Our service crews look after lifts and plant rooms in old buildings, and the last stretch is nearly always stairs. They carry 20 kg of tools and spares on their backs, and knees and backs are wearing out. I'd like us to build our own powered leg exoskeleton, driven at hips and knees, that takes that load down to the floor. We need about 20 a year for our own people, and our own workshop will maintain them.

It should put 60 N m into a hip or knee while that leg is carrying, keep an ordinary walking pace and run 4 hours on a charge, with a battery you can change on site without tools. Weight 18 kg all in, boots and pack included. It has to adjust to people from 170 to 185 cm, let them squat at a low cabinet (knee bent 105°, hip 90°) and pass an 800 mm door walking straight. People will rest things on the battery, so allow 200 N down on it. If the power goes, the wearer must still be able to walk out. He also needs a stop within reach that cuts the drives without relying on software.

Aim for €15,000 a set in materials, bought parts and outside work, and I don't want money tied up in tooling. We have sheet metal and welding, lathes, machining centres, printers and an electronics bench. Outside we can get castings, mouldings, extrusions, gears, heat treatment, plating, rubber, sewing and circuit boards.

The designer's answer:

**What one leg has to carry**

In walking, one leg at a time carries everything. The 20 kg load and an 18 kg machine weigh 373 N; with 15 % for the step I design for 430 N. The links must run outside the wearer's legs while the foot stands under his hip, so this force is always offset. The boot's middle is 118 mm inboard of the shank tube, which makes 430 × 0.118 = 51 N m of sideways bending. On top come the drive torques: 60 N m in stance, and three times that in a stumble.

**A joint that is strong, flat and lets go**

Walking out without power rules out a high reduction. A rotor ring of 0.12 kg at 47 mm radius has about 0.00026 kg m². Through 25:1 the wearer feels 0.16 kg m² at the joint; through 100:1 he would feel 2.6. A single 7:1 stage would be freer still, but needs about 9 N m continuously from the motor, and that is too heavy. I settle on two planetary stages, 7 × 3.57 = 25:1, behind a frameless outer-rotor motor of 2.7 N m rated and 8 N m peak. At 90 % efficiency they give 60 and 180 N m. A swing of 340°/s asks 1,420 rpm of the motor. There is no brake.

Motor and reducer end to end would stand far out at the hip. I put the first stage in the stator's 69 mm bore and the second close under it, and the module comes out 108 mm across and 65.5 mm thick.

Four bought joint drives would take too much of €15,000, so we make one module and use it at both hips and both knees: 80 a year. Only the output drum differs. A dog on the housing runs in a groove of that drum, and the groove's ends are the stops: −17 to 103° at the hip, 0 to 120° at the knee. The knee's stop lies at straight, so a straight knee can rest on it without current.

Both stages share one ring of 72 teeth, open at both ends so that it can be broached in one go. At peak torque each second-stage mesh takes 50 N m / 5 / 11.2 mm = 0.9 kN; suns and planets are case-hardened 16MnCr5. One crossed roller bearing, 50 × 80 × 13, carries the leg joint. At the hip the load passes 127 mm from it: 55 N m, or 430 + 2 × 55,000 / 64.3 = 2.1 kN equivalent, against 18 kN.

**Putting the axes where the wearer's are**

The leg must also turn and spread at the hip. A plain upright pivot outside the hip, 164 mm from the wearer's own joint, would drag the thigh 2 × 164 × sin 9° = 51 mm in an 18° turn. A curved ball guide of 164 mm radius has its centre in his hip instead. The load twists it with 430 × 0.164 = 71 N m; its two runners bear 168. The hip's peak torque adds 180 / 0.057 = 3.2 kN on each, of 10.8: together about 0.7 of their limit. Bellows cover the guide on both sides of the carriage.

Spreading happens on a hollow 25 mm pin behind the pelvis, level with the hip. On one leg, the load in the middle of the back lies 85 mm inside that hip and tips the pelvis with 37 N m. A urethane buffer takes about 35 N m at 10° inward, where a metal stop takes over.

The links are 34 × 24 × 2.5 mm box tube in 6061. Round tube would need something to stop it turning; here the drum's tang slides in the broached bore and is screwed at 10 mm steps. Thigh length runs from 410 to 450 mm and shank from 393 to 463, with 56 mm of overlap left at the longest. A channel milled in the tang would save about 60 g at a knee and 45 g at a hip, but the tang might then reach 400 MPa at peak torque on that setting, which is close for 7075. So it is solid: across a pair of screw holes, 180 N m and the load's 55 N m bend it to 180,000 / 2,220 + 55,000 / 1,220 = 126 MPa, and I estimate just under 300 at a hole's edge. Through the 6 mm holes for the cover clips, 180 N m bends the tube to about 100 MPa. I estimate 250 at a hole's edge, close to 6061's 275, so it has to be measured. Each module's lug sits on two 8 mm dowels 38 mm apart, which take 4.7 kN each at peak, or 94 MPa in shear. Four M5 screws clamp it and hold the sideways bending.

**Down to the floor**

A plate under the arch would be simple, but catches on stair edges. I lead the load round behind the heel: a fork at the shank's end, a curved heel arm, and a stirrup whose tongue enters the boot's heel. That gives pitch, roll and a little yaw without hardware between the feet. The ankle's two pitch bushes stand 22 mm apart, so the worse one takes 51 / 0.022 + 215 = 2.5 kN, of 6.7. The boot is bought without its heel and screwed on from inside.

**Making 20 sets**

Most load-bearing pieces are 7075, milled from plate or block; castings would need patterns, and would be heavier for the same strength. Inside corners are radiused for the cutter, and bores that must line up are cut in one set-up. The pins we make are tempered 42CrMo4, turned and ground. Covers and cases are printed in PA12: no moulds, and clips, ribs and cable inlets come free. Flat pieces are cut from sheet. Broaches for the ring, sun splines and tube bores are tooling, though, and have to be priced against wire cutting.

**Back, power and wiring**

The hips' torque ends in the back frame. Its rails stand on edge, 5 mm wide and up to 30 deep. Both hips' rated torque bends them there to 120,000 / 1,500 = 80 MPa; the same metal laid flat would see 480. Where they taper I estimate 100 MPa, and 300 at peak.

The 46.8 V, 7 Ah pack lies behind the pelvis on a 4 mm bent tray. It stands on two spigots, and lifts off after two thumb screws and a plug. The stop button has two contacts, and each drops one of two transistor switches in series, with no processor in between. Hip and knee cables loop out behind each hip, with slack for the joints; the knee's then runs under the thigh covers. The sensor bus keeps a loop under the lower thigh sleeve for when the shank is drawn out.

Modules, legs, hip arcs, controller and battery are built aside. Then the beams go on the back frame, followed by the hinges, the legs, belt, tray, battery and pack. For service a whole leg comes off its hanger with four screws and two drawn dowels, once its cables are off.

**Check**

- 20 kg load: to be tested on the whole leg; the bearings and the guide above bear it by calculation. On stairs, 60 N m carries it only with the knee within 60 / 430 = 0.14 m of its line; what steeper steps ask of the drives has to be worked out.
- 60 N m: to be tested. 2.7 × 25 × 0.9 = 60.8 N m for the stance half of each step, which leaves almost nothing if the gears lose more than a tenth; the drives also cut back when hot, and the rating is for ten minutes on end. If it falls short, the motor must grow.
- 18 kg: missed. I add up about 20.9 kg, still to be weighed. That also cuts my 15 % step allowance to about 7 %. I know no cheap cure for the 2.9 kg: will you take about 21 kg, or should I cost lighter modules and hip arcs?
- 4 hours: 328 Wh / 80 W = 4.1 h, but the 80 W is an estimate. To be tested, as is walking pace. Ageing cells soon use up that 2 %, so unless the machine draws less, it needs a larger pack.
- 170 to 185 cm: adjustment provided; to be tried on wearers at both ends.
- Squat: met in the joints' ranges, 120° at the knee and 103° at the hip; the cables' slack is to be tried.
- 800 mm door: 536 mm over the arcs and about 655 over the cable loops, standing straight. To be tested walking with feet turned out.
- Battery change without tools: met, by two thumb screws and a latched plug.
- 200 N on the battery: on the box's back edge they bend the tray to 200 × 153 / 216 = 142 MPa across its bolt holes, of 193, which it bears; the printed box is to be tested.
- Walking out unpowered: missed. Nothing locks, but if the power goes on bent knees the wearer can fall before he walks anywhere; the damping against that is still to be designed. The drag is to be tested.
- Stop: no software lies in its path; to be tested. The button hangs loose on its cord, so reach isn't shown: it needs a holder, which isn't in the model yet.
- €15,000: not costed. One module for four joints, our own gearing and printed covers serve it. Quotes must be added up before release.

One weak spot can bring the wearer down. With no brake, a stop on bent knees leaves the wearer holding the load. When the supply drops, each knee's drive board must short its motor windings by itself if that foot's insole is loaded, so that he sinks slowly, and leave a swinging knee free, or he trips. A hand switch must free damped knees for walking out; all three have to be tested. First the circuit has to be worked out: what feeds the knee's board and the insole once the supply is gone, and how the switch reaches both knees.

Weak spots I accept: the stirrup lets the ankle sink about 2 mm. Torque is only inferred from motor current. And the machine is not weatherproof.

Not yet in the model that follows:

- Damped knees and their hand switch: I don't release it without them.
- A holder that keeps the stop button within reach: nor without this.
- Lighter parts: these wait for your answer on weight, and so does the release.

design.py (build123d, millimetres) builds the pieces and their assembly, and ends with product, the parts list, where each made piece names the folder of its shop programs. Part 1 of 5:

FILE: design.py
"""Load-carrying leg exoskeleton, powered at both hips and knees by four like planetary joint modules.

The wearer faces -x, and his left leg is at -y. Module and link pieces are drawn about the joint's axis, with z outward
from the inner face of the drum's tang and y up the leg. Hip pieces are drawn for the left side about the hip's centre, back
pieces about the point between both hips, and foot pieces for the left foot on the floor under the ankle.
"""
import cmath
import functools
import math
from collections import defaultdict

from build123d import *


# ---- Skeleton and ranges
HIP_Y = 85  # hip centre from the middle plane
LEG_OUT = 113  # the tangs' inner faces from the hip centre
THIGH, SHANK = 420, 403
ANKLE_Z = 93
FOOT_IN = 118  # middle of the boot from the shank tube
ABDUCTION, ROTATION, HIP, KNEE = (-10, 22), (-18, 18), (-17, 103), (0, 120)
PITCH, ROLL, YAW = (-30, 35), 15, 10  # the ankle: toes down and up; roll and yaw each way

LEAN, TOES_OUT = 8, 14
POSE = {-1: (2, 16, 13), 1: (1.5, 16.5, 7.5)}

# ---- Joint module: shell
DRUM_D, DRUM_T, DRUM_FACE, MODULE_T = 108, 18.8, -2.5, 63
SEAM = 0.5  # between the output drum and the housing
SHELL_Z, SHELL_WALL = DRUM_T + SEAM, 2.2
CAP_T, CAP_PILOT = 2.5, 0.75
CAP_RECESS = (54, 1.75)  # inside; the thermal pad is a ring over the bridges, and does not bow the board's middle
CAP_Z = MODULE_T - CAP_T
CAP_SCREW_R, CAP_SEAT, CAP_THREAD = 51.7, 1.5, 6
BOSS_TIP_R, BOSS_R, BLEND_R = 49.5, 3, 6.5  # ribs inside the shell, for the cap screws and the board
PORT_R, PORT_HALF, PORT_MOUTH, BUNG_T = (30, 46), 20, (18, 13), 1.5  # cable port in the cap; the lead's plug passes its mouth
LUG_W, LUG_T, LUG_END, LUG_ROWS, LUG_HOLE = 34, 12, 112, (78, 94), 10
TANG_STEP, TANG_PAST, TANG_THREAD = 55, 16, 9
LUG_DOWELS, LUG_DOWEL_D, LUG_DOWEL_L = (67, 105), 8, 20  # they carry the torque: pressed into the lug, and a close fit in the link
# For wearers of 170 to 185 cm, the thigh is set from one step under the length drawn to three over, and the shank to six over:
# the knee then stands 456 to 526 over the footbed
LENGTH_STEP = 10
TANG_ROWS = {joint: [68 + LENGTH_STEP * k for k in range(rows)] for joint, rows in (("hip", 8), ("knee", 11))}
COLUMN = 7  # the link screws stand in pairs
OUTPUT_R, OUTPUT_SCREWS, OUTPUT_SEAT = 19, 6, 2.1
DOWEL_POSITION = 0.02  # both dowels between carrier and drum carry torque, so neither hole is a slot: each pair is reamed in one set-up, to this zone
LEAD_IN, FIT, GLUE_GAP, DOWELED_PLAY = 0.5, 0.03, 0.04, 0.1

# ---- Joint module: output bearing and stop
FLOOR_Z, FLOOR_BLEND, HUB_D, PILOT_D = 4, 2, 58, 26
FLOOR_POCKET, POCKET_Z = (8, 172), 0  # the floor is thin only on the side away from the tang
CROSS_D, CROSS_OD, CROSS_B, CROSS_PITCH, CROSS_Z = 50, 80, 13, 64.3, 7
CLAMP = 0.1  # both seats are this much shallower than the rings, so that the screws press the rings
SNOUT_D, LIP_D = 94, 70
CROSS_SEAL = (2.2, 1.2)  # width and depth of the bearing's own lip seals, which run on its hardened inner ring
# A dog on the housing runs in a groove of the drum. The groove's ends are the joint's stops, metal on metal: the peak torque presses them with 130 MPa.
DOG_R, DOG_HALF, DOG_CHAMFER, GROOVE_R, GROOVE_Z, GROOVE_CORNER = 52, 7, 1.3, 52.3, FLOOR_Z + FLOOR_BLEND, 1.6
ROOT_Z, ROOT_BORE, ROOT_OFF = 29, 100, 3.5  # the thick ring at the lug's root, which thins away from the lug

# ---- Joint module: two planetary stages in one ring, 7 x 3.57 = 25 : 1
# The planets share the load: at the peak torque each mesh takes 0.55 kN in the first stage and 0.9 kN in the second.
MODULE, SHIFT, BACKLASH, PRESSURE = 0.8, 0.3, 0.06, 20
RING_TEETH = 72
SUN_TEETH, PLANET_TEETH, PLANETS = (12, 28), (30, 22), (3, 5)
STAGE_RATIO = [1 + RING_TEETH / teeth for teeth in SUN_TEETH]
ORBIT = [MODULE * (sun + planet) / 2 for sun, planet in zip(SUN_TEETH, PLANET_TEETH)]
STAGE_Z, STAGE_B = (37.9, 23), (8, 10)
PIN_D, PIN_L, NEEDLE_OD, NEEDLE_B = 6, (12, 18), 10, (8, 9)  # the pins are bearing rollers, h5, as the needles ask
NOSE_D, SUN_NOSE, TOOTH_LEAD = 7.9, 14.5, 1.2  # the first sun's nose centres the rotor before its magnets reach the stator
END_PLAY, NEEDLE_FIT, BALL_FIT = 0.2, 0.01, 0.02
SPIDER_Z, SPIDER_T, SPIDER_D = 33.7, 4, 46  # the first carrier
CARRIER_TOP, CARRIER_FLANGE, CARRIER_RECESS, CARRIER_FIT = STAGE_Z[1] - END_PLAY, 56, 10, 0.02
SUN_BORE, SUN_TOP, SUN_HOLLOW = (4, 8.2), (52, SPIDER_Z + SPIDER_T), (15, 10)
RING_OD, RING_TIP_R, RING_TOP, RING_SPIGOT = 65, 28.1, 46.3, 71
FLANGE_Z, FLANGE_T, FLANGE_D, FLANGE_R, FLANGE_SCREWS, FLANGE_BAY = 23, 2.5, 92, 43, 8, 25
FLANGE_DOWELS, FLANGE_HEAD_D, FLANGE_HEAD_Z = (22.5, 202.5), 6.5, 6.2  # the screws come from under the drum, clear of the motor
THRUST_OD, THRUST_ID, THRUST_T = 55.6, 25.4, 0.5

# ---- Joint module: outer-rotor motor of 36 slots and 40 magnets, encoder and drive board
# The winding loses 33 W at the rated torque, a rating for the stance half of each step and for ten minutes on end;
# walking at 30 N m rms warms the drum by 16 K, and the drive board lowers the current before the cap passes 48 C.
STATOR_ID, STATOR_OD, STACK_Z, STACK_T, END_TURN, SLOTS, POLES = 69, 89, 34.5, 14, 2, 36, 40
SLOT_DEEP, SLOT_W = 8, 3.6
AIR_GAP, YOKE_ID, ROTOR_OD = 0.4, 93.4, 97
SEAT_TOP, SEAT_BOSS, SEAT_SHOULDER, SEAT_LIP, SEAT_FLANGE, SEAL_ROOM = 48.5, 37, 72, 0.9, 5, 1.2
BALL_D, BALL_OD, BALL_B, BALL_Z = 20, 32, 7, 46.5
WEB_Z, WEB_T, RIM_H, DOME_D, DOME_Z, HUB_RECESS = 51.5, 1.5, 2.5, 43, 54.9, 14
SPINDLE_D, MAGNET_D, MAGNET_T, MAGNET_Z, MAGNET_IN, CUP_FLOOR = 3, 6, 2.5, 53, 1.5, 0.8
BOARD_Z, BOARD_T, PAD_T = 57.4, 1.6, 1  # the cap squeezes the pad by a quarter
LEAD_ANGLES, LEAD_PAD_R, HALL_ANGLE = (22, 11, -20), 48.6, 80  # each phase rises beside its bridge, and the Hall sensors' ribbon at the port
WIRE_X, WIRE_Y, WIRE_HOLE, HALL_AT = (-6.3, -2.1, 2.5, 6.3), 34.5, 1.45, (4, 39.8)  # the lead's four cores, and the Hall sensors' socket
MOTOR_RATED, MOTOR_PEAK, GEAR_EFFICIENCY = 2.7, 8, 0.9

# ---- Links
TUBE_W, TUBE_H, TUBE_WALL, TUBE_R = 34, 24, 2.5, 3  # the bore is broached, so that tangs and fillers fit it
TUBE_Z = (-TUBE_WALL, TUBE_H - TUBE_WALL)
TUBE_MID = sum(TUBE_Z) / 2
TANG_W = TUBE_W - 2 * TUBE_WALL - 0.2
TUBE_TOP, TUBE_FOOT = 68, 58  # a tube's ends from the joints above and below it
TUBE_ROWS = (TANG_ROWS["hip"][1], TANG_ROWS["hip"][4])
LEAD_HOLE, LEAD_HOLE_D = 205, 10
COVER_WALL, COVER_HEM, COVER_GAP, WINDOW_Z = 2, -4, 1.5, 17
# a cover's rows: y, half width, height of the shoulder, half width of the crown, height of the crown
HIP_COVER = [(-44, 27, 44, 15, 66), (-76, 22, 44, 10, 66), (-103, 21, 30, 10, 48)]
THIGH_SLEEVE = [(0, 20.5, 31, 11, 48), (89, 20.5, 31, 11, 48)]
KNEE_COVER = [(57, 26, 46, 15, 68), (92, 22, 42, 10, 62), (126, 22, 29, 10, 47)]
SHANK_COVER = [(-44, 26, 46, 15, 64), (-88, 22, 44, 11, 61), (-113, 21, 27, 11, 44)]
SHANK_SLEEVE = [(-116, 20.5, 25, 11, 43), (-194, 20.5, 25, 11, 43), (-238, 20.5, 23, 14, 28)]
SLEEVE_SEAM, SLEEVE_GAP, FINGER = -193.5, 0.3, 24
HIP_CLIP, KNEE_CLIP, SHANK_CLIP, KNEE_CLIP_W = -91, 119.5, -101, 13  # middles of the covers' clips
CLIP_W, LATCH_D, LATCH_Z, BARB, BARB_W = 20, 6, 5, 0.8, 4  # each clip's barbs fall into holes in the tube's sides
BRIDGE_T = 2.5  # it ties a clip's jaws across the tube, so that they open at about 10 N
REST_IN, REST_T = 4.5, 7
SLEEVE_CLIP = THIGH_SLEEVE[1][0] - FINGER / 2
SHANK_SLEEVE_CLIPS = [SHANK_SLEEVE[0][0] - FINGER / 2, SHANK_SLEEVE[-1][0] + FINGER / 2]
SHORTENED = (0, LENGTH_STEP)  # on the shortest link the covers sit one step lower on the tube
THIGH_CLIPS = [HIP_CLIP, *(SLEEVE_SEAM + way * (SLEEVE_CLIP + SLEEVE_GAP) for way in (1, -1))]
THIGH_LATCHES = [y - step for y in THIGH_CLIPS for step in SHORTENED] + [KNEE_CLIP - THIGH]
SHANK_LATCHES = [y - step for y in (SHANK_CLIP, *SHANK_SLEEVE_CLIPS) for step in SHORTENED]
KNEE_SLOT, SHANK_SLOT, SENSOR_AT = 72, -69, -168  # along the links
SENSOR, SENSOR_SOCKET, SENSOR_PLUG, PLUG_IN = (15, 30, 1), (8.5, 5, 4.4), (6.5, 8, 3), 4
BUS_D, BUS_WRAP_D, FOOT_LEAD_D = 3.5, 6.5, 2.5
SLACK_R, SLACK_Y = 12.5, (-222, -262)  # the bus lies in a loop under the lower thigh sleeve, which gives 90 mm when the shank is drawn out
INLET_AT, INLET_WAY, INLET_D, INLET_TIE = (21, -66, 42), (0.8, 0.55, 0.24), 14.5, 12  # the knee's cable enters the left hip cover, plug first
HIP_PLUG, KNEE_PLUG = (64, 48, 62, -0.9, 0.42, 0.05), (-5, -243, 35)  # where the modules' leads are plugged in, from the left hip

# ---- Thigh cuff
CUFF_Y, CUFF_X, CUFF_R, CUFF_T, CUFF_H, CUFF_WRAP = -225, -20, 78.5, 3, 82, 88
CUFF_CORNER, CUFF_WINDOW, CUFF_WINDOW_H = 10, (56, 81), 42  # the windows lie under the strap
CUFF_PAD_T, CUFF_PAD_H, CUFF_PAD_ENDS = 5, 76, (12, 168)
MOUNT_D, MOUNT_T, MOUNT_Z, MOUNT_SEAT, SLIP_T = 52, 11, TUBE_Z[0] - 0.6, 3.2, 0.5
SADDLE_X, SADDLE_Y, SADDLE_Z, SADDLE_END, SADDLE_SCREWS = (-29, 22), (26, 37), -8, 56, (62, 90)  # the last two are angles round the thigh
SWIVEL, SWIVEL_R, SWIVEL_PIN_D, SWIVEL_HOLE = 10, 20, 5, 12  # the cuff turns so far each way
WEBBING_T, THIGH_WEBBING, BAR_T, SLIDE_BAR, LAP = 1.5, 50, 4, (9, 14), 0.04
THIGH_SLIDE_AT, THIGH_TAILS = 240, (150, 282)  # angles round the thigh: the long tail holds by hook-and-loop tape, the short one is sewn
CUFF_Z = MOUNT_Z - MOUNT_T - 0.2 - WEBBING_T - CUFF_T - CUFF_R
CUFF_PIN_D, CUFF_BUSH, CUFF_HEAD = 12, (12, 14, 7, 20), (20, 2)
CUFF_PIN_L = TUBE_Z[1] - (MOUNT_Z - MOUNT_T + MOUNT_SEAT - 1)

# ---- Ankle and foot
ARM_H, ARM_T, ARM_R, ARM_REACH, ARM_PAST, ARM_RISE = 34, 16.8, 92, 120, 20, 13
ARM_POCKETS, POCKET_DEEP, POCKET_H = ((8, 15), (25, 26), (46, 30), (68, 30)), 7, 24  # angle and length of each
EYE_T, EYE_GROOVE, EYE_PLAY = 13.6, (4.2, 4.5), 0.2
FORK_UP, FORK_BOSS = 46, (26, 3)
FORK_SEAM = 55  # a solid fork cannot be cut from the tube, and is a piece of its own
FORK_SPIGOT, FORK_GLUE, FORK_BORE, FORK_SCREW, FORK_THREAD = 30, 0.15, 11, (9.5, 72), 10
# The pitch pin is pressed into the heel arm, and turns in the fork's two bushes, 22 apart. Walking puts 2.5 kN on a pitch bush, of the 6.7 kN
# that it bears while it swings, and 4.6 kN on a roll bush, of 9.2
ANKLE_PIN_D, ANKLE_BUSH, ANKLE_HEAD = 15, (15, 17, 9, 23), (23, 2)
ROLL_PIN_D, ROLL_BUSH, ROLL_BOSS, ROLL_FILLET = 15, (15, 17, 12, 23), (27, 6), 1.5
ROLL_STOP_R, ROLL_STOP_D, ROLL_STOP_DEEP = 14.5, 4, 15.5
# the pitch stop: a dowel across the fork swings between a horn on the heel arm's eye and a notch in its top
PITCH_STOP_R, PITCH_STOP_D, PITCH_STOP_L, HORN_R, HORN_SPAN = 21, 5, TUBE_H, 22.5, 20
WASHER_T, PIN_THREAD, ROLL_PILOT = 2, 12, (10, 3)
PIN_SOCKET, SOCKET_PILOT = (6.1, 4), (6.2, 6)  # for a 6 mm key
ANKLE_PIN_L, ROLL_PIN_L = TUBE_H + 2 * FORK_BOSS[1] + 2.2, ARM_T + ROLL_BOSS[1] + 2.1
ROLL_HUB_D, ROLL_HUB_T, ROLL_SCREW_R = 36, 8, 12.5
ROLL_HOLLOW = (7, 16)
BAND_AT, BAND_W, HEEL_PLUG = 93, 12, (6, 24)  # a band holds the insole's plug on the heel arm
STIRRUP_T, STIRRUP_W, STIRRUP_R, STIRRUP_DROP = 5, 36, 10, 97
RIB_W, RIB_DEEP, RIB_R, RIB_TAPER = 7, 18, 20, 16  # a rib on the stirrup's inside, toward the boot
TONGUE_T, TONGUE_W, TONGUE_RISE, STIRRUP_FLARE = 9, 28, 40, (65, 83)
YAW_X, YAW_PIN, YAW_PLAY, NOSE_X, NOSE_W, TONGUE_PLAY = 39, 8, 0.03, 8, 10, 0.35
BLOCK_X, BLOCK_W, BLOCK_T, SOLE_PLATE_T, TOP_LIFT = (1, 57), 52, 14, 3, 5
STIRRUP_Z = TOP_LIFT + SOLE_PLATE_T
HEEL_SCREWS = [(x, side * y) for x, y in ((7, 19), (50, 21)) for side in (-1, 1)]
# The boot is bought without its heel, and is screwed onto the heel block from inside, as a cobbler does. The block's three bosses pass
# the sole and bear the seat plate, so that the screws tighten on metal and squeeze the rubber by an eighth
HEEL_X, HEEL_TOP, SEAT_PLATE, BOOT_SCREWS = -4, STIRRUP_Z + BLOCK_T, (52, 34, 3), ((12, 0), (49, -9), (49, 9))
HEEL_SEAT_T, HEEL_BOSS = 4, (9, 3.5)
SEAT_Z = HEEL_TOP + HEEL_BOSS[1]
BUFFER_D, BUFFER_T, BUFFER_X = 10, 8, 19
# the boot's rows: height, toe, heel, half width at the ball and at the heel
BOOT = [(22, -205, 75, 50, 38), (42, -203, 76, 48, 39), (55, -195, 76, 44, 39), (67, -171, 75, 37, 39), (81, -140, 73, 32, 38),
        (101, -111, 70, 29, 37), (124, -82, 68, 28, 36), (147, -55, 69, 29, 36), (170, -40, 71, 30, 36)]
SOLE_LINE = [(-215, 34), (-180, 28), (-120, 25), (-70, 29), (-20, 39), (3, 43), (85, 43)]
FOOTBED = [(-215, 30), (-180, 22), (-120, 19), (-70, 20), (-20, 24), *((x, HEEL_TOP + HEEL_SEAT_T) for x in (3, 85))]  # inside the sole's rim
TREAD_LINE = [(-215, 13), (-185, 5), (-140, 0), (-70, 0), (-40, 6), (HEEL_X, 9), (HEEL_X, HEEL_TOP), (85, HEEL_TOP)]
# the upper's second layer, seen from the side: toe cap, quarter with the lace facing, and collar
PANELS = [[(-215, 0), (-112, 0), (-158, 90), (-215, 90)], [(-132, 52), (-62, 84), (-48, 0), (85, 0), (85, 132), (-4, 136), (-52, 156), (-150, 80)]]
COLLAR = [(-30, 170), (-4, 139), (85, 135), (85, 170)]
LEATHER, EYELETS = 3, (72, 83, 96, 110, 124, 138, 151)

# ---- Hip arc: angles run from straight outboard toward the back
BAND_R, BAND_Z, BAND_END, CARRIAGE_HALF = (128, 183), (60, 128), 44, 18.6
FOLDS, FOLD_DEEP, CLOTH, BELLOWS_FRAME_T = 18, 4, 0.4, 1  # each bellows works between 7 and 43 degrees
# The load twists the guide with 70 N m in walking, of 168 that its two runners bear
RAIL_R, RAIL_W, RAIL_H, RAIL_THREAD = 164, 15, 12.5, 8
RAIL_SCREWS = [8.4 * (k - 3.5) for k in range(8)]
RUNNER_W, RUNNER_H, RUNNER_AT, RUNNER_HALF, RUNNER_Z, RUNNER_HOLES = 32, 20, 10, 8.3, 72, (11.5, 4)
BEAM_W, BEAM_Z, BEAM_FRONT, BEAM_BACK = 20, (96, 121), -46, 56
BEAM_THREAD, BEAM_FLOOR, BEAM_CHANNEL, LEVER_THREAD, LEVER_STEP = 9, 6, (-39.5, RAIL_SCREWS[4]), 16, 8
RAIL_HALF, RAIL_STOP_D = ROTATION[1] + RUNNER_AT + RUNNER_HALF, 6
RAIL_STOP_AT = RAIL_HALF + math.degrees(math.asin(RAIL_STOP_D / 2 / RAIL_R))
HANGER_Z, HANGER_TOP, HANGER_T, HANGER_W = 62, 113, 8, 44
TIE_AT, TIE_R, TIE_Z, TIE_BAR_D = 10, 181.6, 54.4, 3  # the hip's lead is tied to a bar under the carriage cover
CHEEKS_W, CHEEKS_TOP, CHEEKS_CORNER = 60, 90, 4.1  # the hanger's cheeks on both sides of the lug
LEVER_X, LEVER_TOP, LEVER_BOLTS, LEVER_DOWELS, LEVER_HUB = (120, 144), (-99, -41), (-50, -70, -90), (-60, -80), 21
HIP_PIN_D, HIP_HEAD, HIP_BUSH = 25, (34, 2), (25, 28, 11.5, 35)
# A dowel in the slide swings in a slot of the lever. From 2 degrees inward it presses a buffer of hard urethane rubber, which carries the stance:
# about 20 N m at 7 degrees, and 35 N m at 10, where the slot's end takes over
HIP_STOP_R, HIP_STOP_AT, HIP_STOP_D, HIP_STOP_L, HIP_STOP_IN = 36, 105, 8, 28, 11.5
CUSHION_FROM, CUSHION_SPAN, CUSHION_W, CUSHION_T, CUSHION_ROOM = -2, 24, 9, 10, 12
HIP_PIN_BORE, HIP_PIN_END, HIP_SEAT, HIP_PIN_FIT = 20, 8, 17, 0.06
SLIDE_X, SLIDE_W, SLIDE_BOSS, SLIDE_GROOVE = (145.5, 156, 168), 40, 48, 3
SPRING_X, SPRING_LOW, SPRING_HIGH = 174, (-50, 30), (-44, 158)
SPRING_OD, SPRING_WIRE, POST_D, POST_IN, POST_TIP = 11, 1.6, 8, 7, 4
POST_HEAD_D, POST_GROOVE_D = 7.5, 5  # the spring's hook passes over the head

# ---- Back
CROSS_X, CROSS_LEVELS, CROSS_H, CROSS_L = (165, 179), (23, 80), 24, 216  # the two pelvis beams
FRAME_T, FRAME_THIN, FRAME_Z, FRAME_HALF, FRAME_BOLT = 10, 5, (11, 440), (52, 72), 41
# The frame's two rails stand on edge: both hips' rated torque bends them to 100 MPa, their peak torque to 300
FRAME_RAIL, FRAME_DEEP, FRAME_PAD = 5, (10, 30), 26  # a rail's width, its depth at the ends and beside the lumbar block, and where the bolts' pads begin
FRAME_X = CROSS_X[0] - FRAME_T
FRAME_RUNGS = (80, 128, 208, 320)
PACK_TAB, PACK_SCREW_Y, PACK_WALL = 44, 12, 2
TRAY_T, TRAY_R, TRAY_Z, TRAY_END, TRAY_HALF, TRAY_FLANGE, TRAY_BOLTS = 4, 6, 96, 330, 72, (116, 19.5), (-24, 24)
CASE_X, CASE_HALF, CASE_H, CASE_WALL = (186, 238), 70, 76, 2.2
LID_CLEAR = 3.6  # ISO 273 coarse for M3, as lid and case are both printed
MAIN_BOARD, MAIN_HOLES, MAIN_X, PLUG_BACK = (118, 64), (108, 54), 192.5, 17.6  # wires leave their plugs so far over the board
BUTTON_X, BUTTONS, BUTTON_D, BUTTON_DEEP = 225, {"Power": -40, "Start": -18}, 12, 23  # flush in the controller's top
BUTTON_PLUG, BUTTON_PITCH, BRAKE_PLUG = (-24, 27), 2.5, (24, -24)  # on the main board
RESISTOR_AT, RESISTOR = (208.5, 0), (16, 21, 5)  # the brake resistor, for which the tray is the heat sink
CABLE_X, CABLE_HOLES, CABLE_HOLE_D = 228, (-48, -29, -10, 10, 29, 48), 14
LEAD_D, WRAP_D, GROMMET_BORES, GROMMET_FLANGE = 5, 9, (10.5, 7.5), (18, 1.5)
BUNDLES = {"hip": LEAD_D, "knee": 10.2, "battery": 7.1, "stop": 3.5, "lead": 8}
BOX_X, BOX_HALF, BOX_H, BOX_WALL, BOX_FOOT, BOX_SEAM = (246, 334), 78, 74, 2.5, 7, 324
SKID_Y, SPIGOT_X, SPIGOT_D, THUMB_X = 65, 258, 6, 317  # the battery stands on two spigots, and two thumb screws hold it
CELL_D, CELL_L, CELL_GRID = 18.4, 65, (4, 7)  # 13 in series, 2 side by side
SOCKET_AT, SOCKET, SOCKET_EARS, PLUG = (286, -56), (30, 16, 22), (40, 9, 2.5), (24, 14, 30)
POLE_PITCH, CUP_H = 8.4, 6
DECK_Z = TRAY_Z + TRAY_T
PLUG_Z = DECK_Z + 29  # the row of connectors on the main board

# ---- Harness
BELT_X, BELT_HALF, BELT_R, BELT_Z = (-138, 116), 126, (108, 80), (78, 232)
BELT_FOAM, BELT_CLOTH = 5, 1
BELT_T = BELT_FOAM + BELT_CLOTH
WAIST_STRAPS, WAIST_WEBBING = (157, 205), 38
BELT_FLAP, FLAP_SHIFT = 205, 1.2  # the belt's right end laps over its left, up to this angle
WAIST_BUCKLE_AT, WAIST_TAILS = 218, (150, 264)  # angles from the back, by the right side: the long tail draws the strap tight, the short one is sewn
LUMBAR_HALF, LUMBAR_Z, LUMBAR_SCREW_Y, LUMBAR_PAD_T = 44, (112, 222), 34, 10
# the pack's rows: height, front, back, half width
PACK = [(244, 112, 176, 112), (262, 108, 194, 130), (302, 112, 217, 140), (345, 117, 214, 142), (430, 122, 204, 144),
        (490, 112, 204, 150), (535, 78, 208, 164), (590, 66, 204, 170), (622, 84, 186, 150)]
# a shoulder strap's rows: x, y, z, width
SHOULDER = [(122, 84, 462, 56), (100, 96, 496, 56), (62, 106, 514, 56), (14, 114, 504, 56), (-26, 122, 470, 56), (-45, 131, 432, 52),
            (-40, 141, 402, 40), (-24, 149, 382, 26)]
SHOULDER_T, PIPING_D, CHEST_Z, CHEST_WEBBING = 11, 4, 438, 20
CHEST = [(-82, 0), (-79, 45), (-66, 90), (-50.5, 130)]  # the chest strap's x and y, from its middle outward
CHEST_SLIDE_Y, HOOD_HEM, HOOD_BUCKLE = 120, 14, (119, 548, -50)  # the buckle's angle from the pack's back, its height and its slant
GRIP_D, GRIP_L, GRIP_AT, GRIP_WAY = 32, 84, (-258, -30, 1040), (-0.55, 0.1, 0.83)

# ---- Standard parts: thread -> pitch, clearance hole; head -> diameter, height, key
THREAD = {2.5: (0.45, 2.9), 3: (0.5, 3.4), 4: (0.7, 4.5), 5: (0.8, 5.5), 6: (1, 6.6), 8: (1.25, 9)}
CAP_HEAD = {2.5: (4.5, 2.5, 2), 3: (5.5, 3, 2.5), 4: (7, 4, 3), 5: (8.5, 5, 4), 6: (10, 6, 5), 8: (13, 8, 6)}
BUTTON_HEAD = {3: (5.7, 1.65, 2), 4: (7.6, 2.2, 2.5), 5: (9.5, 2.75, 3), 6: (10.5, 3.3, 4), 8: (14, 4.4, 5)}
SUNK_HEAD, SUNK = {4: (8.96, 2.48, 2.5)}, 0.1
INSERT_D, INSERT_L = {3: 4, 4: 5, 6: 7}, {3: 4, 4: 6, 6: 12}
WASHER_M6, WAVE = (6.4, 12, 1.6), (12.2, 18, 0.6)
TAPPER, TAPPER_PILOT, TAPPER_CLEAR = 2.9, 2.3, 3.3

# ---- Materials
ALLOY, ALUMINIUM, NYLON, ACETAL = "aluminium 7075-T6", "aluminium 6061-T6", "PA12", "acetal (POM)"
TOUGH, GEAR, SHEET = "alloy steel 42CrMo4", "case-hardening steel 16MnCr5", "stainless steel 304"

BASE = (Align.CENTER, Align.CENTER, Align.MIN)
UP, DOWN, AFT, FORE, RIGHT, LEFT = (0, 0, 1), (0, 0, -1), (1, 0, 0), (-1, 0, 0), (0, 1, 0), (0, -1, 0)


# ================================================================ Features that many pieces share
def sin(degrees):
    return math.sin(math.radians(degrees))


def cos(degrees):
    return math.cos(math.radians(degrees))


def polar(radius, angle, z=0):
    return radius * cos(angle), radius * sin(angle), z


def circle_of(radius, count, z, start=0):
    return [polar(radius, start + 360 * k / count, z) for k in range(count)]


def on_arc(radius, angle, z=0):
    """A point of the left hip arc."""
    return polar(radius, angle - 90, z)


def pairs(rows, z, way=1):
    """The places of a link's screws."""
    return [(x, way * y, z) for y in rows for x in (-COLUMN, COLUMN)]


def aimed(point, way):
    return Plane(point, z_dir=way).location


def rods(d, length, points, way=UP, mode=Mode.ADD):
    with Locations(*[aimed(point, way) for point in points]):
        Cylinder(d / 2, length, align=BASE, mode=mode)


def holes(d, depth, mouths, way=DOWN):
    rods(d, depth, mouths, way, Mode.SUBTRACT)


def tapped(m, depth, mouths, way=DOWN):
    """Blind threads, drilled two pitches deeper."""
    holes(m, depth, mouths, way)
    holes(m - THREAD[m][0], depth + 2 * THREAD[m][0], mouths, way)


def lead_in(d, mouths, way=DOWN, size=LEAD_IN):
    with Locations(*[aimed(mouth, way) for mouth in mouths]):
        Cone(d / 2 + size, d / 2, size, align=BASE, mode=Mode.SUBTRACT)


def bush_seat(bush, depth, mouth, way):
    """An H7 bore for a flanged bush, with a chamfer as wide as the bush's wall, which clears the flange's bend."""
    holes(bush[1], depth, [mouth], way)
    lead_in(bush[1], [mouth], way, (bush[1] - bush[0]) / 2)


def countersunk(m, depth, mouths, way=DOWN):
    """Clearance holes for ISO 10642 heads, which lie just under the face."""
    clear, mouth_d = THREAD[m][1], SUNK_HEAD[m][0] + 2 * SUNK
    holes(clear, depth, mouths, way)
    lead_in(clear, [Vector(mouth) - Vector(way) * 0.3 for mouth in mouths], way, (mouth_d - clear) / 2 + 0.3)


def block(xs, ys, zs, mode=Mode.ADD):
    with Locations((min(xs), min(ys), min(zs))):
        Box(*(abs(b - a) for a, b in (xs, ys, zs)), align=Align.MIN, mode=mode)


def outline(points, plane=Plane.XY):
    with BuildSketch(plane) as sketch:
        with BuildLine():
            Polyline(*points, close=True)
        make_face()
    return sketch.sketch


def turned(points, mode=Mode.ADD):
    """Revolves a half section of (radius, z) about the z axis."""
    revolve(outline(points, Plane.XZ), Axis.Z, mode=mode)


def sector(radii, start, end, z=0):
    """A piece of a ring, between two angles from +x."""
    with BuildSketch(Plane.XY.offset(z)) as sketch:
        with BuildLine():
            inner, outer = (CenterArc((0, 0), radius, start, end - start) for radius in radii)
            Line(inner @ 0, outer @ 0)
            Line(inner @ 1, outer @ 1)
        make_face()
    return sketch.sketch


def arc_band(radii, angles, zs, mode=Mode.ADD):
    """A curved bar of the left hip arc."""
    extrude(sector(radii, angles[0] - 90, angles[1] - 90, zs[0]), zs[1] - zs[0], dir=UP, mode=mode)


def stop_slot(plane, radius, pin, start, end):
    """The slot in which a stop pin swings from one angle to the other."""
    play = 0.1
    short = math.degrees(play / radius)
    with BuildSketch() as sketch:
        SlotArc(CenterArc((0, 0), radius, start + short, end - start - 2 * short, mode=Mode.PRIVATE), pin + 2 * play)
    return plane * sketch.sketch


def across(x):
    """The plane at x whose sketches are drawn in y and z."""
    return Plane.YZ.offset(x)


def handed(piece, plane=Plane.XZ):
    with BuildPart() as other:
        add(mirror(piece, about=plane, mode=Mode.PRIVATE))
    return other.part


def strap_runs(wheels):
    """The straights of a strap that is laid round wheels, as (heading, length). A wheel is (centre, radius): the centre is a
    complex number, the radius is negative where the strap turns right, and it is 0 at the strap's two ends."""
    runs = []
    for (start, first), (end, second) in zip(wheels, wheels[1:]):
        length = math.sqrt(abs(end - start) ** 2 - (second - first) ** 2)
        runs.append(((end - start) / complex(length, second - first), length))
    return runs


def strap_turn(radius, before, after):
    """The angle through which a strap turns on a wheel."""
    return math.degrees(cmath.phase(after / before)) % math.copysign(360, radius)


def spoke(length, angle):
    return cmath.rect(length, math.radians(angle))


def strap_end(centre, radius, angle, way):
    """The end of a strap that leaves a wheel at an angle, counter-clockwise if way is 1."""
    return centre + spoke(radius, angle) + spoke(3 * way, angle + 90), 0


def laid_strap(wheels, thick, width, plane=Plane.XY):
    """Adds the strap, with the plane through the middle of its width."""
    headings, edges, ends = [heading for heading, _ in strap_runs(wheels)], [], []
    for side in (thick / 2, -thick / 2):
        on = lambda wheel, heading: ((z := wheel[0] - 1j * (wheel[1] + side) * heading).real, z.imag)
        edges += [Edge.make_line(on(a, heading), on(b, heading)) for a, b, heading in zip(wheels, wheels[1:], headings)]
        edges += [Edge.make_three_point_arc(on(wheel, before), on(wheel, before * spoke(1, strap_turn(wheel[1], before, after) / 2)), on(wheel, after))
                  for wheel, before, after in zip(wheels[1:], headings, headings[1:])]
        ends.append((on(wheels[0], headings[0]), on(wheels[-1], headings[-1])))
    extrude(plane * Face(Wire(edges + [Edge.make_line(*two) for two in zip(*ends)])), width / 2, dir=plane.z_dir, both=True)


def clasp_wheels(centre, radius, angle, bar):
    """A strap's two loops round the end bars of a slide or buckle, which lies on a circle at an angle; bar is a bar's two edges."""
    wheel = lambda along: (centre + spoke(radius + BAR_T / 2, angle) + spoke(along, angle + 90), (BAR_T + WEBBING_T) / 2)
    return [wheel(-bar[1]), wheel(-bar[0])], [wheel(bar[0]), wheel(bar[1])]


# ================================================================ Joint module
def ribbed_bore(ribs, z, play=0):
    """The inside of the housing's shell, with its ribs."""
    with BuildSketch(Plane.XY.offset(z)) as sketch:
        Circle(DRUM_D / 2 - SHELL_WALL - play)
        with PolarLocations(BOSS_TIP_R + BOSS_R, ribs):
            Circle(BOSS_R + play, mode=Mode.SUBTRACT)
        fillet([v for v in sketch.vertices() if math.hypot(v.X, v.Y) > BOSS_TIP_R + 1], BLEND_R - play)
    return sketch.sketch


def disc_with_arm(width, end, corner, z):
    """A drum's outline with the lug or tang that stands out of it."""
    with BuildSketch(Plane.XY.offset(z)) as sketch:
        Circle(DRUM_D / 2)
        with Locations((0, end / 2)):
            Rectangle(width, abs(end))
        fillet([v for v in sketch.vertices() if abs(v.X) < width and abs(v.Y) < DRUM_D / 2], BLEND_R)
        fillet([v for v in sketch.vertices() if abs(v.Y - end) < 0.01], corner)
    return sketch.sketch


def make_joint_housing():
    lip_z, floor, dog_z, edge = FLOOR_Z + SEAM, FLANGE_Z - CLAMP, GROOVE_Z + SEAM, FLOOR_BLEND - 1
    with BuildPart() as housing:
        turned([(0, lip_z), (SNOUT_D / 2 - edge, lip_z), (SNOUT_D / 2, lip_z + edge), (SNOUT_D / 2, SHELL_Z),
                (DRUM_D / 2, SHELL_Z), (DRUM_D / 2, CAP_Z), (0, CAP_Z)])
        with BuildSketch(Plane.XY.offset(dog_z)) as dog:
            Circle(SNOUT_D / 2)
            add(sector((SNOUT_D / 2 - 1, DOG_R), 90 - DOG_HALF, 90 + DOG_HALF))
            fillet([v for v in dog.vertices() if v.Y > 1 and math.hypot(v.X, v.Y) < SNOUT_D / 2 + 0.1], GROOVE_CORNER)
            chamfer([v for v in dog.vertices() if math.hypot(v.X, v.Y) > DOG_R - 0.1], DOG_CHAMFER)
        extrude(amount=SHELL_Z - dog_z)
        extrude(disc_with_arm(LUG_W, LUG_END, 6, TUBE_Z[1]), LUG_T, dir=UP)
        extrude(ribbed_bore(4, BOARD_Z), CAP_Z - BOARD_Z, dir=UP, mode=Mode.SUBTRACT)
        extrude(ribbed_bore(8, ROOT_Z), BOARD_Z - ROOT_Z, dir=UP, mode=Mode.SUBTRACT)
        with BuildSketch(Plane.XY.offset(floor)):
            add(ribbed_bore(8, 0))
            with Locations((0, -ROOT_OFF)):
                Circle(ROOT_BORE / 2, mode=Mode.INTERSECT)
        extrude(amount=ROOT_Z - floor, mode=Mode.SUBTRACT)
        holes(CROSS_OD, floor - CROSS_Z, [(0, 0, floor)])  # H7 seat of the crossed roller bearing
        lead_in(CROSS_OD, [(0, 0, floor)])
        holes(LIP_D, CROSS_Z, [(0, 0, CROSS_Z)])
        holes(THREAD[3][1], floor, circle_of(FLANGE_R, FLANGE_SCREWS, floor))
        holes(FLANGE_HEAD_D, FLANGE_HEAD_Z, circle_of(FLANGE_R, FLANGE_SCREWS, FLANGE_HEAD_Z))
        holes(3 - FIT, 6, [polar(FLANGE_R, angle, floor) for angle in FLANGE_DOWELS])
        tapped(2.5, CAP_THREAD, circle_of(CAP_SCREW_R, 4, CAP_Z))
        holes(5, LUG_T, pairs(LUG_ROWS, TUBE_Z[1] + LUG_T))  # M5
        holes(LUG_DOWEL_D - FIT, LUG_T, [(0, y, TUBE_Z[1]) for y in LUG_DOWELS], UP)
        holes(LUG_HOLE, LUG_T, [(0, sum(LUG_ROWS) / 2, TUBE_Z[1])], UP)  # for lightness
    return housing.part


def stop_groove(limits, way):
    """What the dog sweeps while the joint bends through its range."""
    room = SNOUT_D / 2 + SEAM
    start, end = sorted(90 - way * limit for limit in limits)
    with BuildSketch() as groove:
        Circle(room)
        add(sector((room - 1, GROOVE_R), start - DOG_HALF, end + DOG_HALF))
        fillet([v for v in groove.vertices() if math.hypot(v.X, v.Y) > GROOVE_R - 0.1], GROOVE_CORNER)
        chamfer([groove.vertices().sort_by_distance(polar(room, angle))[0] for angle in (start - DOG_HALF, end + DOG_HALF)], GROOVE_CORNER - SEAM)  # clears the dog's root
        Circle(room - FLOOR_BLEND, mode=Mode.SUBTRACT)
    return Pos(0, 0, GROOVE_Z) * groove.sketch


def tang_end(joint):
    return TANG_ROWS[joint][-1] + TANG_PAST


def make_output_drum(joint, limits, way):
    """The walking load, 113 inboard, stresses floor, rim and tang to 120 MPa at most."""
    room, rows, end = SNOUT_D / 2 + SEAM, TANG_ROWS[joint], tang_end(joint)
    pilot, pilot_top = (PILOT_D - DOWELED_PLAY) / 2, CROSS_Z + 2  # the pilot leads the drum on, and the dowels locate it
    with BuildPart() as drum:
        extrude(disc_with_arm(TANG_W, LENGTH_STEP - TUBE_TOP, 1, DRUM_FACE), DRUM_T - DRUM_FACE, dir=UP)
        chamfer(drum.edges().group_by(Axis.Z)[0] + drum.edges().group_by(Axis.Z)[-1], LEAD_IN)
        block((-TANG_W, TANG_W), (-TANG_STEP, -end), (DRUM_FACE, 0), Mode.SUBTRACT)  # room for the link's inner wall
        add(filler_blank(-end, -GROOVE_R))
        with BuildSketch(Plane.XZ) as hollow:
            Polygon((0, DRUM_T), (0, POCKET_Z), (pilot - 3, POCKET_Z), (pilot - 3, pilot_top), (pilot - LEAD_IN, pilot_top), (pilot, pilot_top - LEAD_IN), (pilot, CROSS_Z),
                    (HUB_D / 2, CROSS_Z), (HUB_D / 2, FLOOR_Z), (room, FLOOR_Z), (room, DRUM_T), align=None)
            fillet([v for v in hollow.vertices() if abs(v.Y - FLOOR_Z) < 0.01], FLOOR_BLEND)
        revolve(axis=Axis.Z, mode=Mode.SUBTRACT)
        extrude(stop_groove(limits, way), DRUM_T, dir=UP, mode=Mode.SUBTRACT)
        with BuildSketch(Plane.XY.offset(POCKET_Z)):
            SlotArc(CenterArc((0, 0), (HUB_D / 2 + room) / 2, FLOOR_POCKET[0], FLOOR_POCKET[1] - FLOOR_POCKET[0], mode=Mode.PRIVATE), room - HUB_D / 2 - 2 * FLOOR_BLEND - 0.5)
        extrude(amount=CROSS_Z, mode=Mode.SUBTRACT)
        tapped(5, TANG_THREAD, pairs(rows, 0, -1), UP)  # the tang is solid: a channel might bring it to 400 MPa at the peak torque
        holes(THREAD[4][1], CROSS_Z - DRUM_FACE, circle_of(OUTPUT_R, OUTPUT_SCREWS, DRUM_FACE), UP)
        holes(7.5, OUTPUT_SEAT - DRUM_FACE, circle_of(OUTPUT_R, OUTPUT_SCREWS, DRUM_FACE), UP)
        holes(5 + FIT, 4.5, circle_of(OUTPUT_R, 2, CROSS_Z, 90))
    return drum.part


def make_hip_drum(side):
    return make_output_drum("hip", HIP, side)


def make_knee_drum(side):
    return make_output_drum("knee", KNEE, -side)


def port_outline(z, grow=0):
    with BuildSketch(Plane.XY.offset(z)) as sketch:
        add(sector(PORT_R, 90 - PORT_HALF, 90 + PORT_HALF))
        fillet(sketch.vertices(), 2.5)
        if grow:
            offset(amount=grow)
    return sketch.sketch


def make_joint_cap():
    pilot, under = BOSS_TIP_R - 0.05, CAP_Z - CAP_PILOT
    with BuildPart() as cap:
        turned([(0, under), (pilot - 0.3, under), (pilot, under + 0.3), (pilot, CAP_Z), (DRUM_D / 2, CAP_Z),
                (DRUM_D / 2, MODULE_T - LEAD_IN), (DRUM_D / 2 - LEAD_IN, MODULE_T), (0, MODULE_T)])
        extrude(port_outline(under), MODULE_T - under, dir=UP, mode=Mode.SUBTRACT)
        with BuildSketch(Plane.XY.offset(under)):  # room over the soldered leads and the ribbon
            for angle in LEAD_ANGLES:
                SlotArc(CenterArc((0, 0), LEAD_PAD_R + 0.3, angle - 1, 2, mode=Mode.PRIVATE), 4.6)
            with Locations(Pos(polar(PORT_R[1] + 1, HALL_ANGLE + 1)) * Rot(0, 0, HALL_ANGLE)):
                RectangleRounded(9, 9, 2.1)
        extrude(amount=CAP_PILOT + 1, mode=Mode.SUBTRACT)
        holes(*CAP_RECESS, [(0, 0, under)], UP)
        holes(THREAD[2.5][1], CAP_T, circle_of(CAP_SCREW_R, 4, MODULE_T))
        holes(5, CAP_SEAT, circle_of(CAP_SCREW_R, 4, MODULE_T))  # these break out of the rim
    return cap.part


def port_mouth(z, grow=0):
    with BuildSketch(Plane.XY.offset(z)) as mouth:
        with Locations((0, sum(PORT_R) / 2)):
            RectangleRounded(PORT_MOUTH[0] + 2 * grow, PORT_MOUTH[1] + 2 * grow, 3)
    return mouth.sketch


def make_cable_port():
    with BuildPart() as port:
        extrude(port_outline(CAP_Z, -0.1), CAP_T + 0.5, dir=UP)
        extrude(port_mouth(CAP_Z), MODULE_T, dir=UP, mode=Mode.SUBTRACT)
    return port.part


def make_port_bung():
    """Closes the port; it is slit, and goes onto the lead from the side."""
    with BuildPart() as bung:
        extrude(port_mouth(0, 0.2), BUNG_T, dir=UP)
        holes(LEAD_D, BUNG_T, [(0, WIRE_Y + 0.5, BUNG_T)])
        block((-0.25, 0.25), (0, WIRE_Y), (0, BUNG_T), Mode.SUBTRACT)
    return bung.part


def flank_angle(teeth, shift, thinner, radius):
    """Half the angle that an involute tooth takes at a radius."""
    pitch = MODULE * teeth / 2
    involute = lambda r: math.tan(a := math.acos(min(pitch * cos(PRESSURE) / r, 1))) - a
    thick = MODULE * (math.pi / 2 + 2 * shift * math.tan(math.radians(PRESSURE))) - thinner
    return math.degrees(thick / 2 / pitch + involute(pitch) - involute(radius))


def toothed(teeth, shift, z, thinner=BACKLASH, root=None, tip=None):
    """A gear's outline, with a tooth on +x."""
    pitch = MODULE * teeth / 2
    root, tip = root or pitch + MODULE * (shift - 1.25), tip or pitch + MODULE * (shift + 1)
    foot = max(root, pitch * cos(PRESSURE))
    radii = (foot, 0.6 * foot + 0.4 * tip, tip)
    half = [flank_angle(teeth, shift, thinner, r) for r in radii]
    edges = []
    for k in range(teeth):
        at = 360 * k / teeth
        rise, fall = ([polar(r, at + way * a) for r, a in zip(radii, half)] for way in (-1, 1))
        edges += [Edge.make_three_point_arc(*rise), Edge.make_three_point_arc(rise[2], polar(tip, at), fall[2]), Edge.make_three_point_arc(*fall[::-1]),
                  Edge.make_three_point_arc(polar(root, at + half[0]), polar(root, at + 180 / teeth), polar(root, at + 360 / teeth - half[0]))]
        if foot > root:
            edges += [Edge.make_line(polar(root, at - half[0]), rise[0]), Edge.make_line(fall[0], polar(root, at + half[0]))]
    return Pos(0, 0, z) * Face(Wire(edges))


def ring_teeth(z):
    return toothed(RING_TEETH, -SHIFT, z, -BACKLASH, RING_TIP_R, MODULE * (RING_TEETH / 2 - SHIFT + 1.25))


def sun_spline(stage, z):
    """The broached hole that takes a sun's own teeth as a spline."""
    pitch = MODULE * SUN_TEETH[stage] / 2
    return toothed(SUN_TEETH[stage], SHIFT, z, 0, pitch + MODULE * (SHIFT - 0.9), pitch + MODULE * (SHIFT + 1) + FIT)


def make_sun(stage):
    length, tip = SUN_TOP[stage] - STAGE_Z[stage], MODULE * (SUN_TEETH[stage] / 2 + 1 + SHIFT)
    with BuildPart() as sun:
        extrude(toothed(SUN_TEETH[stage], SHIFT, 0), length, dir=UP)
        turned([(tip - TOOTH_LEAD, 0), (tip + 1, 0), (tip + 1, TOOTH_LEAD + 1)], Mode.SUBTRACT)  # the teeth's lead-in
        if stage == 0:
            turned([(0, -SUN_NOSE), (NOSE_D / 2 - 1, -SUN_NOSE), (NOSE_D / 2, 1 - SUN_NOSE), (NOSE_D / 2, 0), (0, 0)])
        else:
            r, depth = SUN_HOLLOW[0] / 2, SUN_HOLLOW[1]
            turned([(0, 0), (r, 0), (r, depth), (0, depth + r * math.tan(math.radians(20)))], Mode.SUBTRACT)  # it ends in the drill's point
        holes(SUN_BORE[stage], length + SUN_NOSE, [(0, 0, length)])
    return sun.part


def make_first_sun():
    return make_sun(0)


def make_second_sun():
    return make_sun(1)


def make_planet(stage):
    width = STAGE_B[stage]
    with BuildPart() as planet:
        extrude(toothed(PLANET_TEETH[stage], -SHIFT, 0), width, dir=UP)
        holes(NEEDLE_OD - NEEDLE_FIT, width, [(0, 0, width)])  # N6 seat of a drawn-cup needle bearing
        lead_in(NEEDLE_OD - NEEDLE_FIT, [(0, 0, width)], size=0.3)
    return planet.part


def make_first_planet():
    return make_planet(0)


def make_second_planet():
    return make_planet(1)


def make_ring_gear():
    spigot, foot, top = (CROSS_OD - DOWELED_PLAY) / 2, CROSS_Z + CROSS_B, FLANGE_Z + FLANGE_T
    outer = (RING_OD - DOWELED_PLAY) / 2
    with BuildPart() as ring:
        turned([(RING_SPIGOT / 2, foot), (spigot - LEAD_IN, foot), (spigot, foot + LEAD_IN), (spigot, FLANGE_Z), (FLANGE_D / 2, FLANGE_Z), (FLANGE_D / 2, top),
                (outer, top), (outer, RING_TOP - LEAD_IN), (outer - LEAD_IN, RING_TOP), (0, RING_TOP), (0, FLANGE_Z), (RING_SPIGOT / 2, FLANGE_Z)])
        extrude(ring_teeth(FLANGE_Z), RING_TOP - FLANGE_Z, dir=UP, mode=Mode.SUBTRACT)
        bays = [angle for angle in (360 * (k + 0.5) / FLANGE_SCREWS for k in range(FLANGE_SCREWS)) if angle not in FLANGE_DOWELS]
        holes(2 * FLANGE_BAY, FLANGE_T, [polar(CROSS_OD / 2 + 0.2 + FLANGE_BAY, angle, top) for angle in bays])
        holes(THREAD[3][1], FLANGE_T, circle_of(FLANGE_R, FLANGE_SCREWS, top))
        holes(3 + FIT, FLANGE_T, [polar(FLANGE_R, angle, top) for angle in FLANGE_DOWELS])
    return ring.part


def make_output_carrier():
    seat, end, shoulder = (CROSS_D - CARRIER_FIT) / 2, CROSS_Z + CLAMP, CROSS_Z + CROSS_B
    with BuildPart() as carrier:
        turned([(PILOT_D / 2 + LEAD_IN, end), (seat - LEAD_IN, end), (seat, end + LEAD_IN), (seat, shoulder), (CARRIER_FLANGE / 2, shoulder),
                (CARRIER_FLANGE / 2, CARRIER_TOP), (SPINDLE_D / 2, CARRIER_TOP), (SPINDLE_D / 2, CROSS_Z + CARRIER_RECESS),
                (PILOT_D / 2, CROSS_Z + CARRIER_RECESS), (PILOT_D / 2, end + LEAD_IN)])
        holes(PIN_D - FIT, PIN_L[1] - STAGE_B[1], circle_of(ORBIT[1], PLANETS[1], CARRIER_TOP))
        tapped(4, 6.5, circle_of(OUTPUT_R, OUTPUT_SCREWS, end), UP)
        holes(5 - FIT, 6, circle_of(OUTPUT_R, 2, end, 90), UP)
    return carrier.part


def make_first_carrier():
    with BuildPart() as spider:
        Cylinder(SPIDER_D / 2, SPIDER_T, align=BASE)
        extrude(sun_spline(1, 0), SPIDER_T, dir=UP, mode=Mode.SUBTRACT)
        holes(PIN_D - FIT, SPIDER_T, circle_of(ORBIT[0], PLANETS[0], SPIDER_T))
        holes(6.5, SPIDER_T, [p for start in (42, 78) for p in circle_of(ORBIT[0] + 0.7, PLANETS[0], SPIDER_T, start)])
    return spider.part


def make_thrust_washer():
    with BuildPart() as washer:
        Cylinder(THRUST_OD / 2, THRUST_T, align=BASE)
        holes(THRUST_ID, THRUST_T, [(0, 0, THRUST_T)])
    return washer.part

def make_stator_seat():
    foot, top = FLANGE_Z + FLANGE_T, BALL_Z + BALL_B
    sleeve, bore, flange = (STATOR_ID - GLUE_GAP) / 2, RING_OD / 2, foot + SEAT_FLANGE
    race = (BALL_OD - BALL_FIT) / 2  # N7 seat of the 6804
    with BuildPart() as seat:
        turned([(bore + 2, foot), (FLANGE_D / 2, foot), (FLANGE_D / 2, flange), (SEAT_SHOULDER / 2, flange), (SEAT_SHOULDER / 2, STACK_Z), (sleeve, STACK_Z),
                (sleeve, SEAT_TOP - LEAD_IN), (sleeve - LEAD_IN, SEAT_TOP), (SEAT_BOSS / 2, SEAT_TOP), (SEAT_BOSS / 2, top + SEAT_LIP),
                (BALL_OD / 2 - 2, top + SEAT_LIP), (BALL_OD / 2 - 2, top), (race, top), (race, BALL_Z + 0.3), (race + 0.3, BALL_Z),
                (bore, BALL_Z), (bore, foot + SEAL_ROOM), (bore + 2, foot + SEAL_ROOM)])
        holes(3, SEAT_FLANGE, circle_of(FLANGE_R, FLANGE_SCREWS, flange))  # M3
        holes(3 + FIT, SEAT_FLANGE, [polar(FLANGE_R, angle, flange) for angle in FLANGE_DOWELS])
    return seat.part


def make_rotor_hub():
    journal, foot, shoulder = (BALL_D - FIT) / 2, BALL_Z + END_PLAY, BALL_Z + BALL_B
    rim, top = (YOKE_ID - GLUE_GAP) / 2, DOME_Z + WEB_T
    with BuildPart() as hub:
        turned([(0, foot), (journal - 0.3, foot), (journal, foot + 0.3), (journal, shoulder), (journal + 1.5, shoulder), (journal + 1.5, DOME_Z),
                (DOME_D / 2 - 2, DOME_Z), (DOME_D / 2 - 2, WEB_Z), (rim - 2, WEB_Z), (rim - 2, WEB_Z - RIM_H), (rim, WEB_Z - RIM_H), (rim, WEB_Z),
                (ROTOR_OD / 2, WEB_Z), (ROTOR_OD / 2, WEB_Z + WEB_T), (DOME_D / 2, WEB_Z + WEB_T), (DOME_D / 2, top),
                (HUB_RECESS / 2, top), (HUB_RECESS / 2, SUN_TOP[0]), (0, SUN_TOP[0])])
        extrude(sun_spline(0, foot), SUN_TOP[0] - foot, dir=UP, mode=Mode.SUBTRACT)
        holes(16, WEB_T, circle_of((DOME_D / 2 + rim - 2) / 2, 8, WEB_Z + WEB_T))
    return hub.part


def make_encoder_spindle():
    """Carries the output's angle up through both suns to a magnet under the board's encoder chip."""
    stem, foot, cup, top = (SPINDLE_D - FIT) / 2, CROSS_Z + CARRIER_RECESS, MAGNET_D / 2 + 1, MAGNET_Z + MAGNET_IN
    with BuildPart() as spindle:
        turned([(0, foot), (stem - 0.3, foot), (stem, foot + 0.3), (stem, CARRIER_TOP), (stem + 0.3, CARRIER_TOP), (stem + 0.3, MAGNET_Z - CUP_FLOOR), (cup, MAGNET_Z - CUP_FLOOR),
                (cup, top), (MAGNET_D / 2 + 0.05, top), (MAGNET_D / 2 + 0.05, MAGNET_Z), (0, MAGNET_Z)])
    return spindle.part


def make_drive_board():
    with BuildPart() as board:
        extrude(ribbed_bore(4, 0, 0.3), BOARD_T, dir=UP)
        holes(WIRE_HOLE, BOARD_T, [polar(LEAD_PAD_R, angle) for angle in LEAD_ANGLES] + [(x, WIRE_Y, 0) for x in WIRE_X[:2]], UP)
        holes(9, BOARD_T, [polar(DRUM_D / 2 - 0.5, HALL_ANGLE)], UP)  # notch for the ribbon
    return board.part


def make_thermal_pad():
    with BuildPart() as pad:
        with BuildSketch():
            Circle(BOSS_TIP_R - 0.5)
            Circle(CAP_RECESS[0] / 2, mode=Mode.SUBTRACT)
            add(port_outline(0), mode=Mode.SUBTRACT)
            with Locations(*[polar(LEAD_PAD_R, angle) for angle in LEAD_ANGLES]):  # clears the soldered leads
                Circle(3.5, mode=Mode.SUBTRACT)
            add(sector((PORT_R[1] - 4, BOSS_TIP_R), HALL_ANGLE - 6, HALL_ANGLE + 8), mode=Mode.SUBTRACT)
        extrude(amount=PAD_T)
    return pad.part


def make_stator_stack():
    with BuildPart() as stack:
        with BuildSketch():
            Circle(STATOR_OD / 2)
            Circle(STATOR_ID / 2, mode=Mode.SUBTRACT)
            with PolarLocations(STATOR_OD / 2, SLOTS):
                Rectangle(2 * SLOT_DEEP, SLOT_W, mode=Mode.SUBTRACT)
        extrude(amount=STACK_T)
    return stack.part


def make_stator_winding():
    """The potted coils: both rings of end turns, and the copper in the slots."""
    inner, outer = STATOR_OD / 2 - SLOT_DEEP, STATOR_OD / 2 - 1
    with BuildPart() as winding:
        for z, way in ((0, -1), (STACK_T, 1)):
            end = z + way * END_TURN
            turned([(inner, z), (outer, z), (outer, end - way), (outer - 1, end), (inner + 1, end), (inner, end - way)])
        with PolarLocations((inner + outer) / 2, SLOTS):
            Box(outer - inner - 0.4, SLOT_W - 0.1, STACK_T, align=BASE)
    return winding.part


def make_rotor_ring():
    face = STATOR_OD / 2 + AIR_GAP
    with BuildPart() as rotor:
        turned([(face, 0), (ROTOR_OD / 2, 0), (ROTOR_OD / 2, WEB_Z - STACK_Z), (YOKE_ID / 2, WEB_Z - STACK_Z), (YOKE_ID / 2, STACK_T), (face, STACK_T)])
        with PolarLocations(face, POLES):  # between the magnets
            Box(3, 1, STACK_T, align=BASE, mode=Mode.SUBTRACT)
    return rotor.part


def make_crossed_ring(outer):
    p, h, c, edge, (wide, deep) = CROSS_PITCH / 2, 3.4, CROSS_B / 2, 0.6, CROSS_SEAL
    with BuildPart() as ring:
        if outer:  # each seal lies in a recess of this ring, and its lip reaches across the gap
            seal = [(p + 0.25, deep + 0.3), (p - 0.22, deep), (p - 0.22, deep - 0.4), (p + 0.6, 0.3), (p + wide, 0.3), (p + wide, 0)]
            turned([*seal, (CROSS_OD / 2 - edge, 0), (CROSS_OD / 2, edge), (CROSS_OD / 2, CROSS_B - edge), (CROSS_OD / 2 - edge, CROSS_B),
                    *[(r, CROSS_B - z) for r, z in seal[::-1]], (p + 0.25, c + h), (p + 0.25 + h, c), (p + 0.25, c - h)])
        else:
            turned([(CROSS_D / 2 + edge, 0), (p - 0.25, 0), (p - 0.25, c - h), (p, c - h), (p + h, c), (p, c + h), (p - 0.25, c + h), (p - 0.25, CROSS_B),
                    (CROSS_D / 2 + edge, CROSS_B), (CROSS_D / 2, CROSS_B - edge), (CROSS_D / 2, edge)])
    return ring.part


def make_ball_ring(outer):
    split, end = 11.9, 0.3
    with BuildPart() as ring:
        if outer:
            turned([(split + 0.1, end), (BALL_OD / 2 - 1.9, end), (BALL_OD / 2 - 1.9, 0), (BALL_OD / 2 - end, 0), (BALL_OD / 2, end), (BALL_OD / 2, BALL_B - end),
                    (BALL_OD / 2 - end, BALL_B), (BALL_OD / 2 - 1.9, BALL_B), (BALL_OD / 2 - 1.9, BALL_B - end), (split + 0.1, BALL_B - end)])
        else:
            turned([(BALL_D / 2 + end, 0), (split, 0), (split, BALL_B), (BALL_D / 2 + end, BALL_B), (BALL_D / 2, BALL_B - end), (BALL_D / 2, end)])
    return ring.part


def make_needle_bearing(stage):
    bore, outer, width = PIN_D / 2 + 0.015, NEEDLE_OD / 2, NEEDLE_B[stage]  # under the needles, when pressed in
    with BuildPart() as cup:
        turned([(bore + 0.3, 0), (outer - 0.4, 0), (outer, 0.4), (outer, width - 0.4), (outer - 0.4, width), (bore + 0.3, width),
                (bore + 0.3, width - 1), (bore, width - 1), (bore, 1), (bore + 0.3, 1)])
    return cup.part


# ================================================================ Links and their covers
def latch_holes(latches):
    return [(-TUBE_W / 2, y, LATCH_Z) for y in latches]


def link_tube(top, bottom, latches):
    with BuildSketch(Plane.XZ.offset(-top)) as section:
        with Locations((0, TUBE_MID)):
            RectangleRounded(TUBE_W, TUBE_H, TUBE_R)
            RectangleRounded(TUBE_W - 2 * TUBE_WALL, TUBE_H - 2 * TUBE_WALL, TUBE_R - TUBE_WALL, mode=Mode.SUBTRACT)
    extrude(section.sketch, top - bottom, dir=LEFT)
    holes(THREAD[5][1], TUBE_WALL, pairs(TUBE_ROWS, TUBE_Z[0], -1), UP)
    holes(LATCH_D, TUBE_W, latch_holes(latches), AFT)


def knee_bolts(z):
    return pairs([row - THIGH for row in LUG_ROWS], z)


def make_thigh_tube():
    with BuildPart() as tube:
        link_tube(-TUBE_TOP, TUBE_FOOT - THIGH, THIGH_LATCHES)
        holes(THREAD[5][1], TUBE_H, knee_bolts(TUBE_Z[0]), UP)
        holes(LUG_DOWEL_D + FIT, TUBE_WALL, [(0, y - THIGH, TUBE_Z[1]) for y in LUG_DOWELS])
        holes(CUFF_PIN_D + FIT, TUBE_H, [(0, CUFF_Y, TUBE_Z[0])], UP)
        holes(SWIVEL_HOLE, TUBE_WALL, [(0, CUFF_Y - SWIVEL_R, TUBE_Z[0])], UP)  # the cuff's stop pin swings in it
    return tube.part


def fork_screws(z, ankle=0):
    return [(way * FORK_SCREW[0], ankle + FORK_SCREW[1], z) for way in (-1, 1)]


def make_shank_tube():
    with BuildPart() as tube:
        link_tube(-TUBE_TOP, FORK_SEAM - SHANK, SHANK_LATCHES)
        holes(THREAD[5][1], TUBE_WALL, fork_screws(TUBE_Z[0], -SHANK), UP)
        holes(LEAD_HOLE_D, TUBE_WALL, [(0, -LEAD_HOLE, TUBE_Z[1])])  # the foot's lead goes on inside the tube
    return tube.part


def fork_bush_seats():
    """The mouth of each of the fork's bush seats, and the way into it."""
    return [((0, 0, TUBE_Z[0] - FORK_BOSS[1]), UP), ((0, 0, TUBE_Z[1] + FORK_BOSS[1]), DOWN)]


def fork_blank(top):
    """The fork before its spigot and slot are cut, drawn about the ankle's axis."""
    with BuildPart() as blank:
        with BuildSketch(Plane.XY.offset(TUBE_Z[0])):
            Circle(TUBE_W / 2)
            Rectangle(TUBE_W, top, align=(Align.CENTER, Align.MIN))
        extrude(amount=TUBE_H)
        fillet([e for k in (0, -1) for e in blank.edges().group_by(Axis.Z)[k] if e.center().Y < top - 1], TUBE_R)
        for mouth, way in fork_bush_seats():
            rods(*FORK_BOSS, [mouth], way)
        for mouth, way in fork_bush_seats():
            bush_seat(ANKLE_BUSH, TUBE_H, mouth, way)
        holes(PITCH_STOP_D - FIT, TUBE_H, [(0, PITCH_STOP_R, TUBE_Z[0])], UP)
    return blank.part
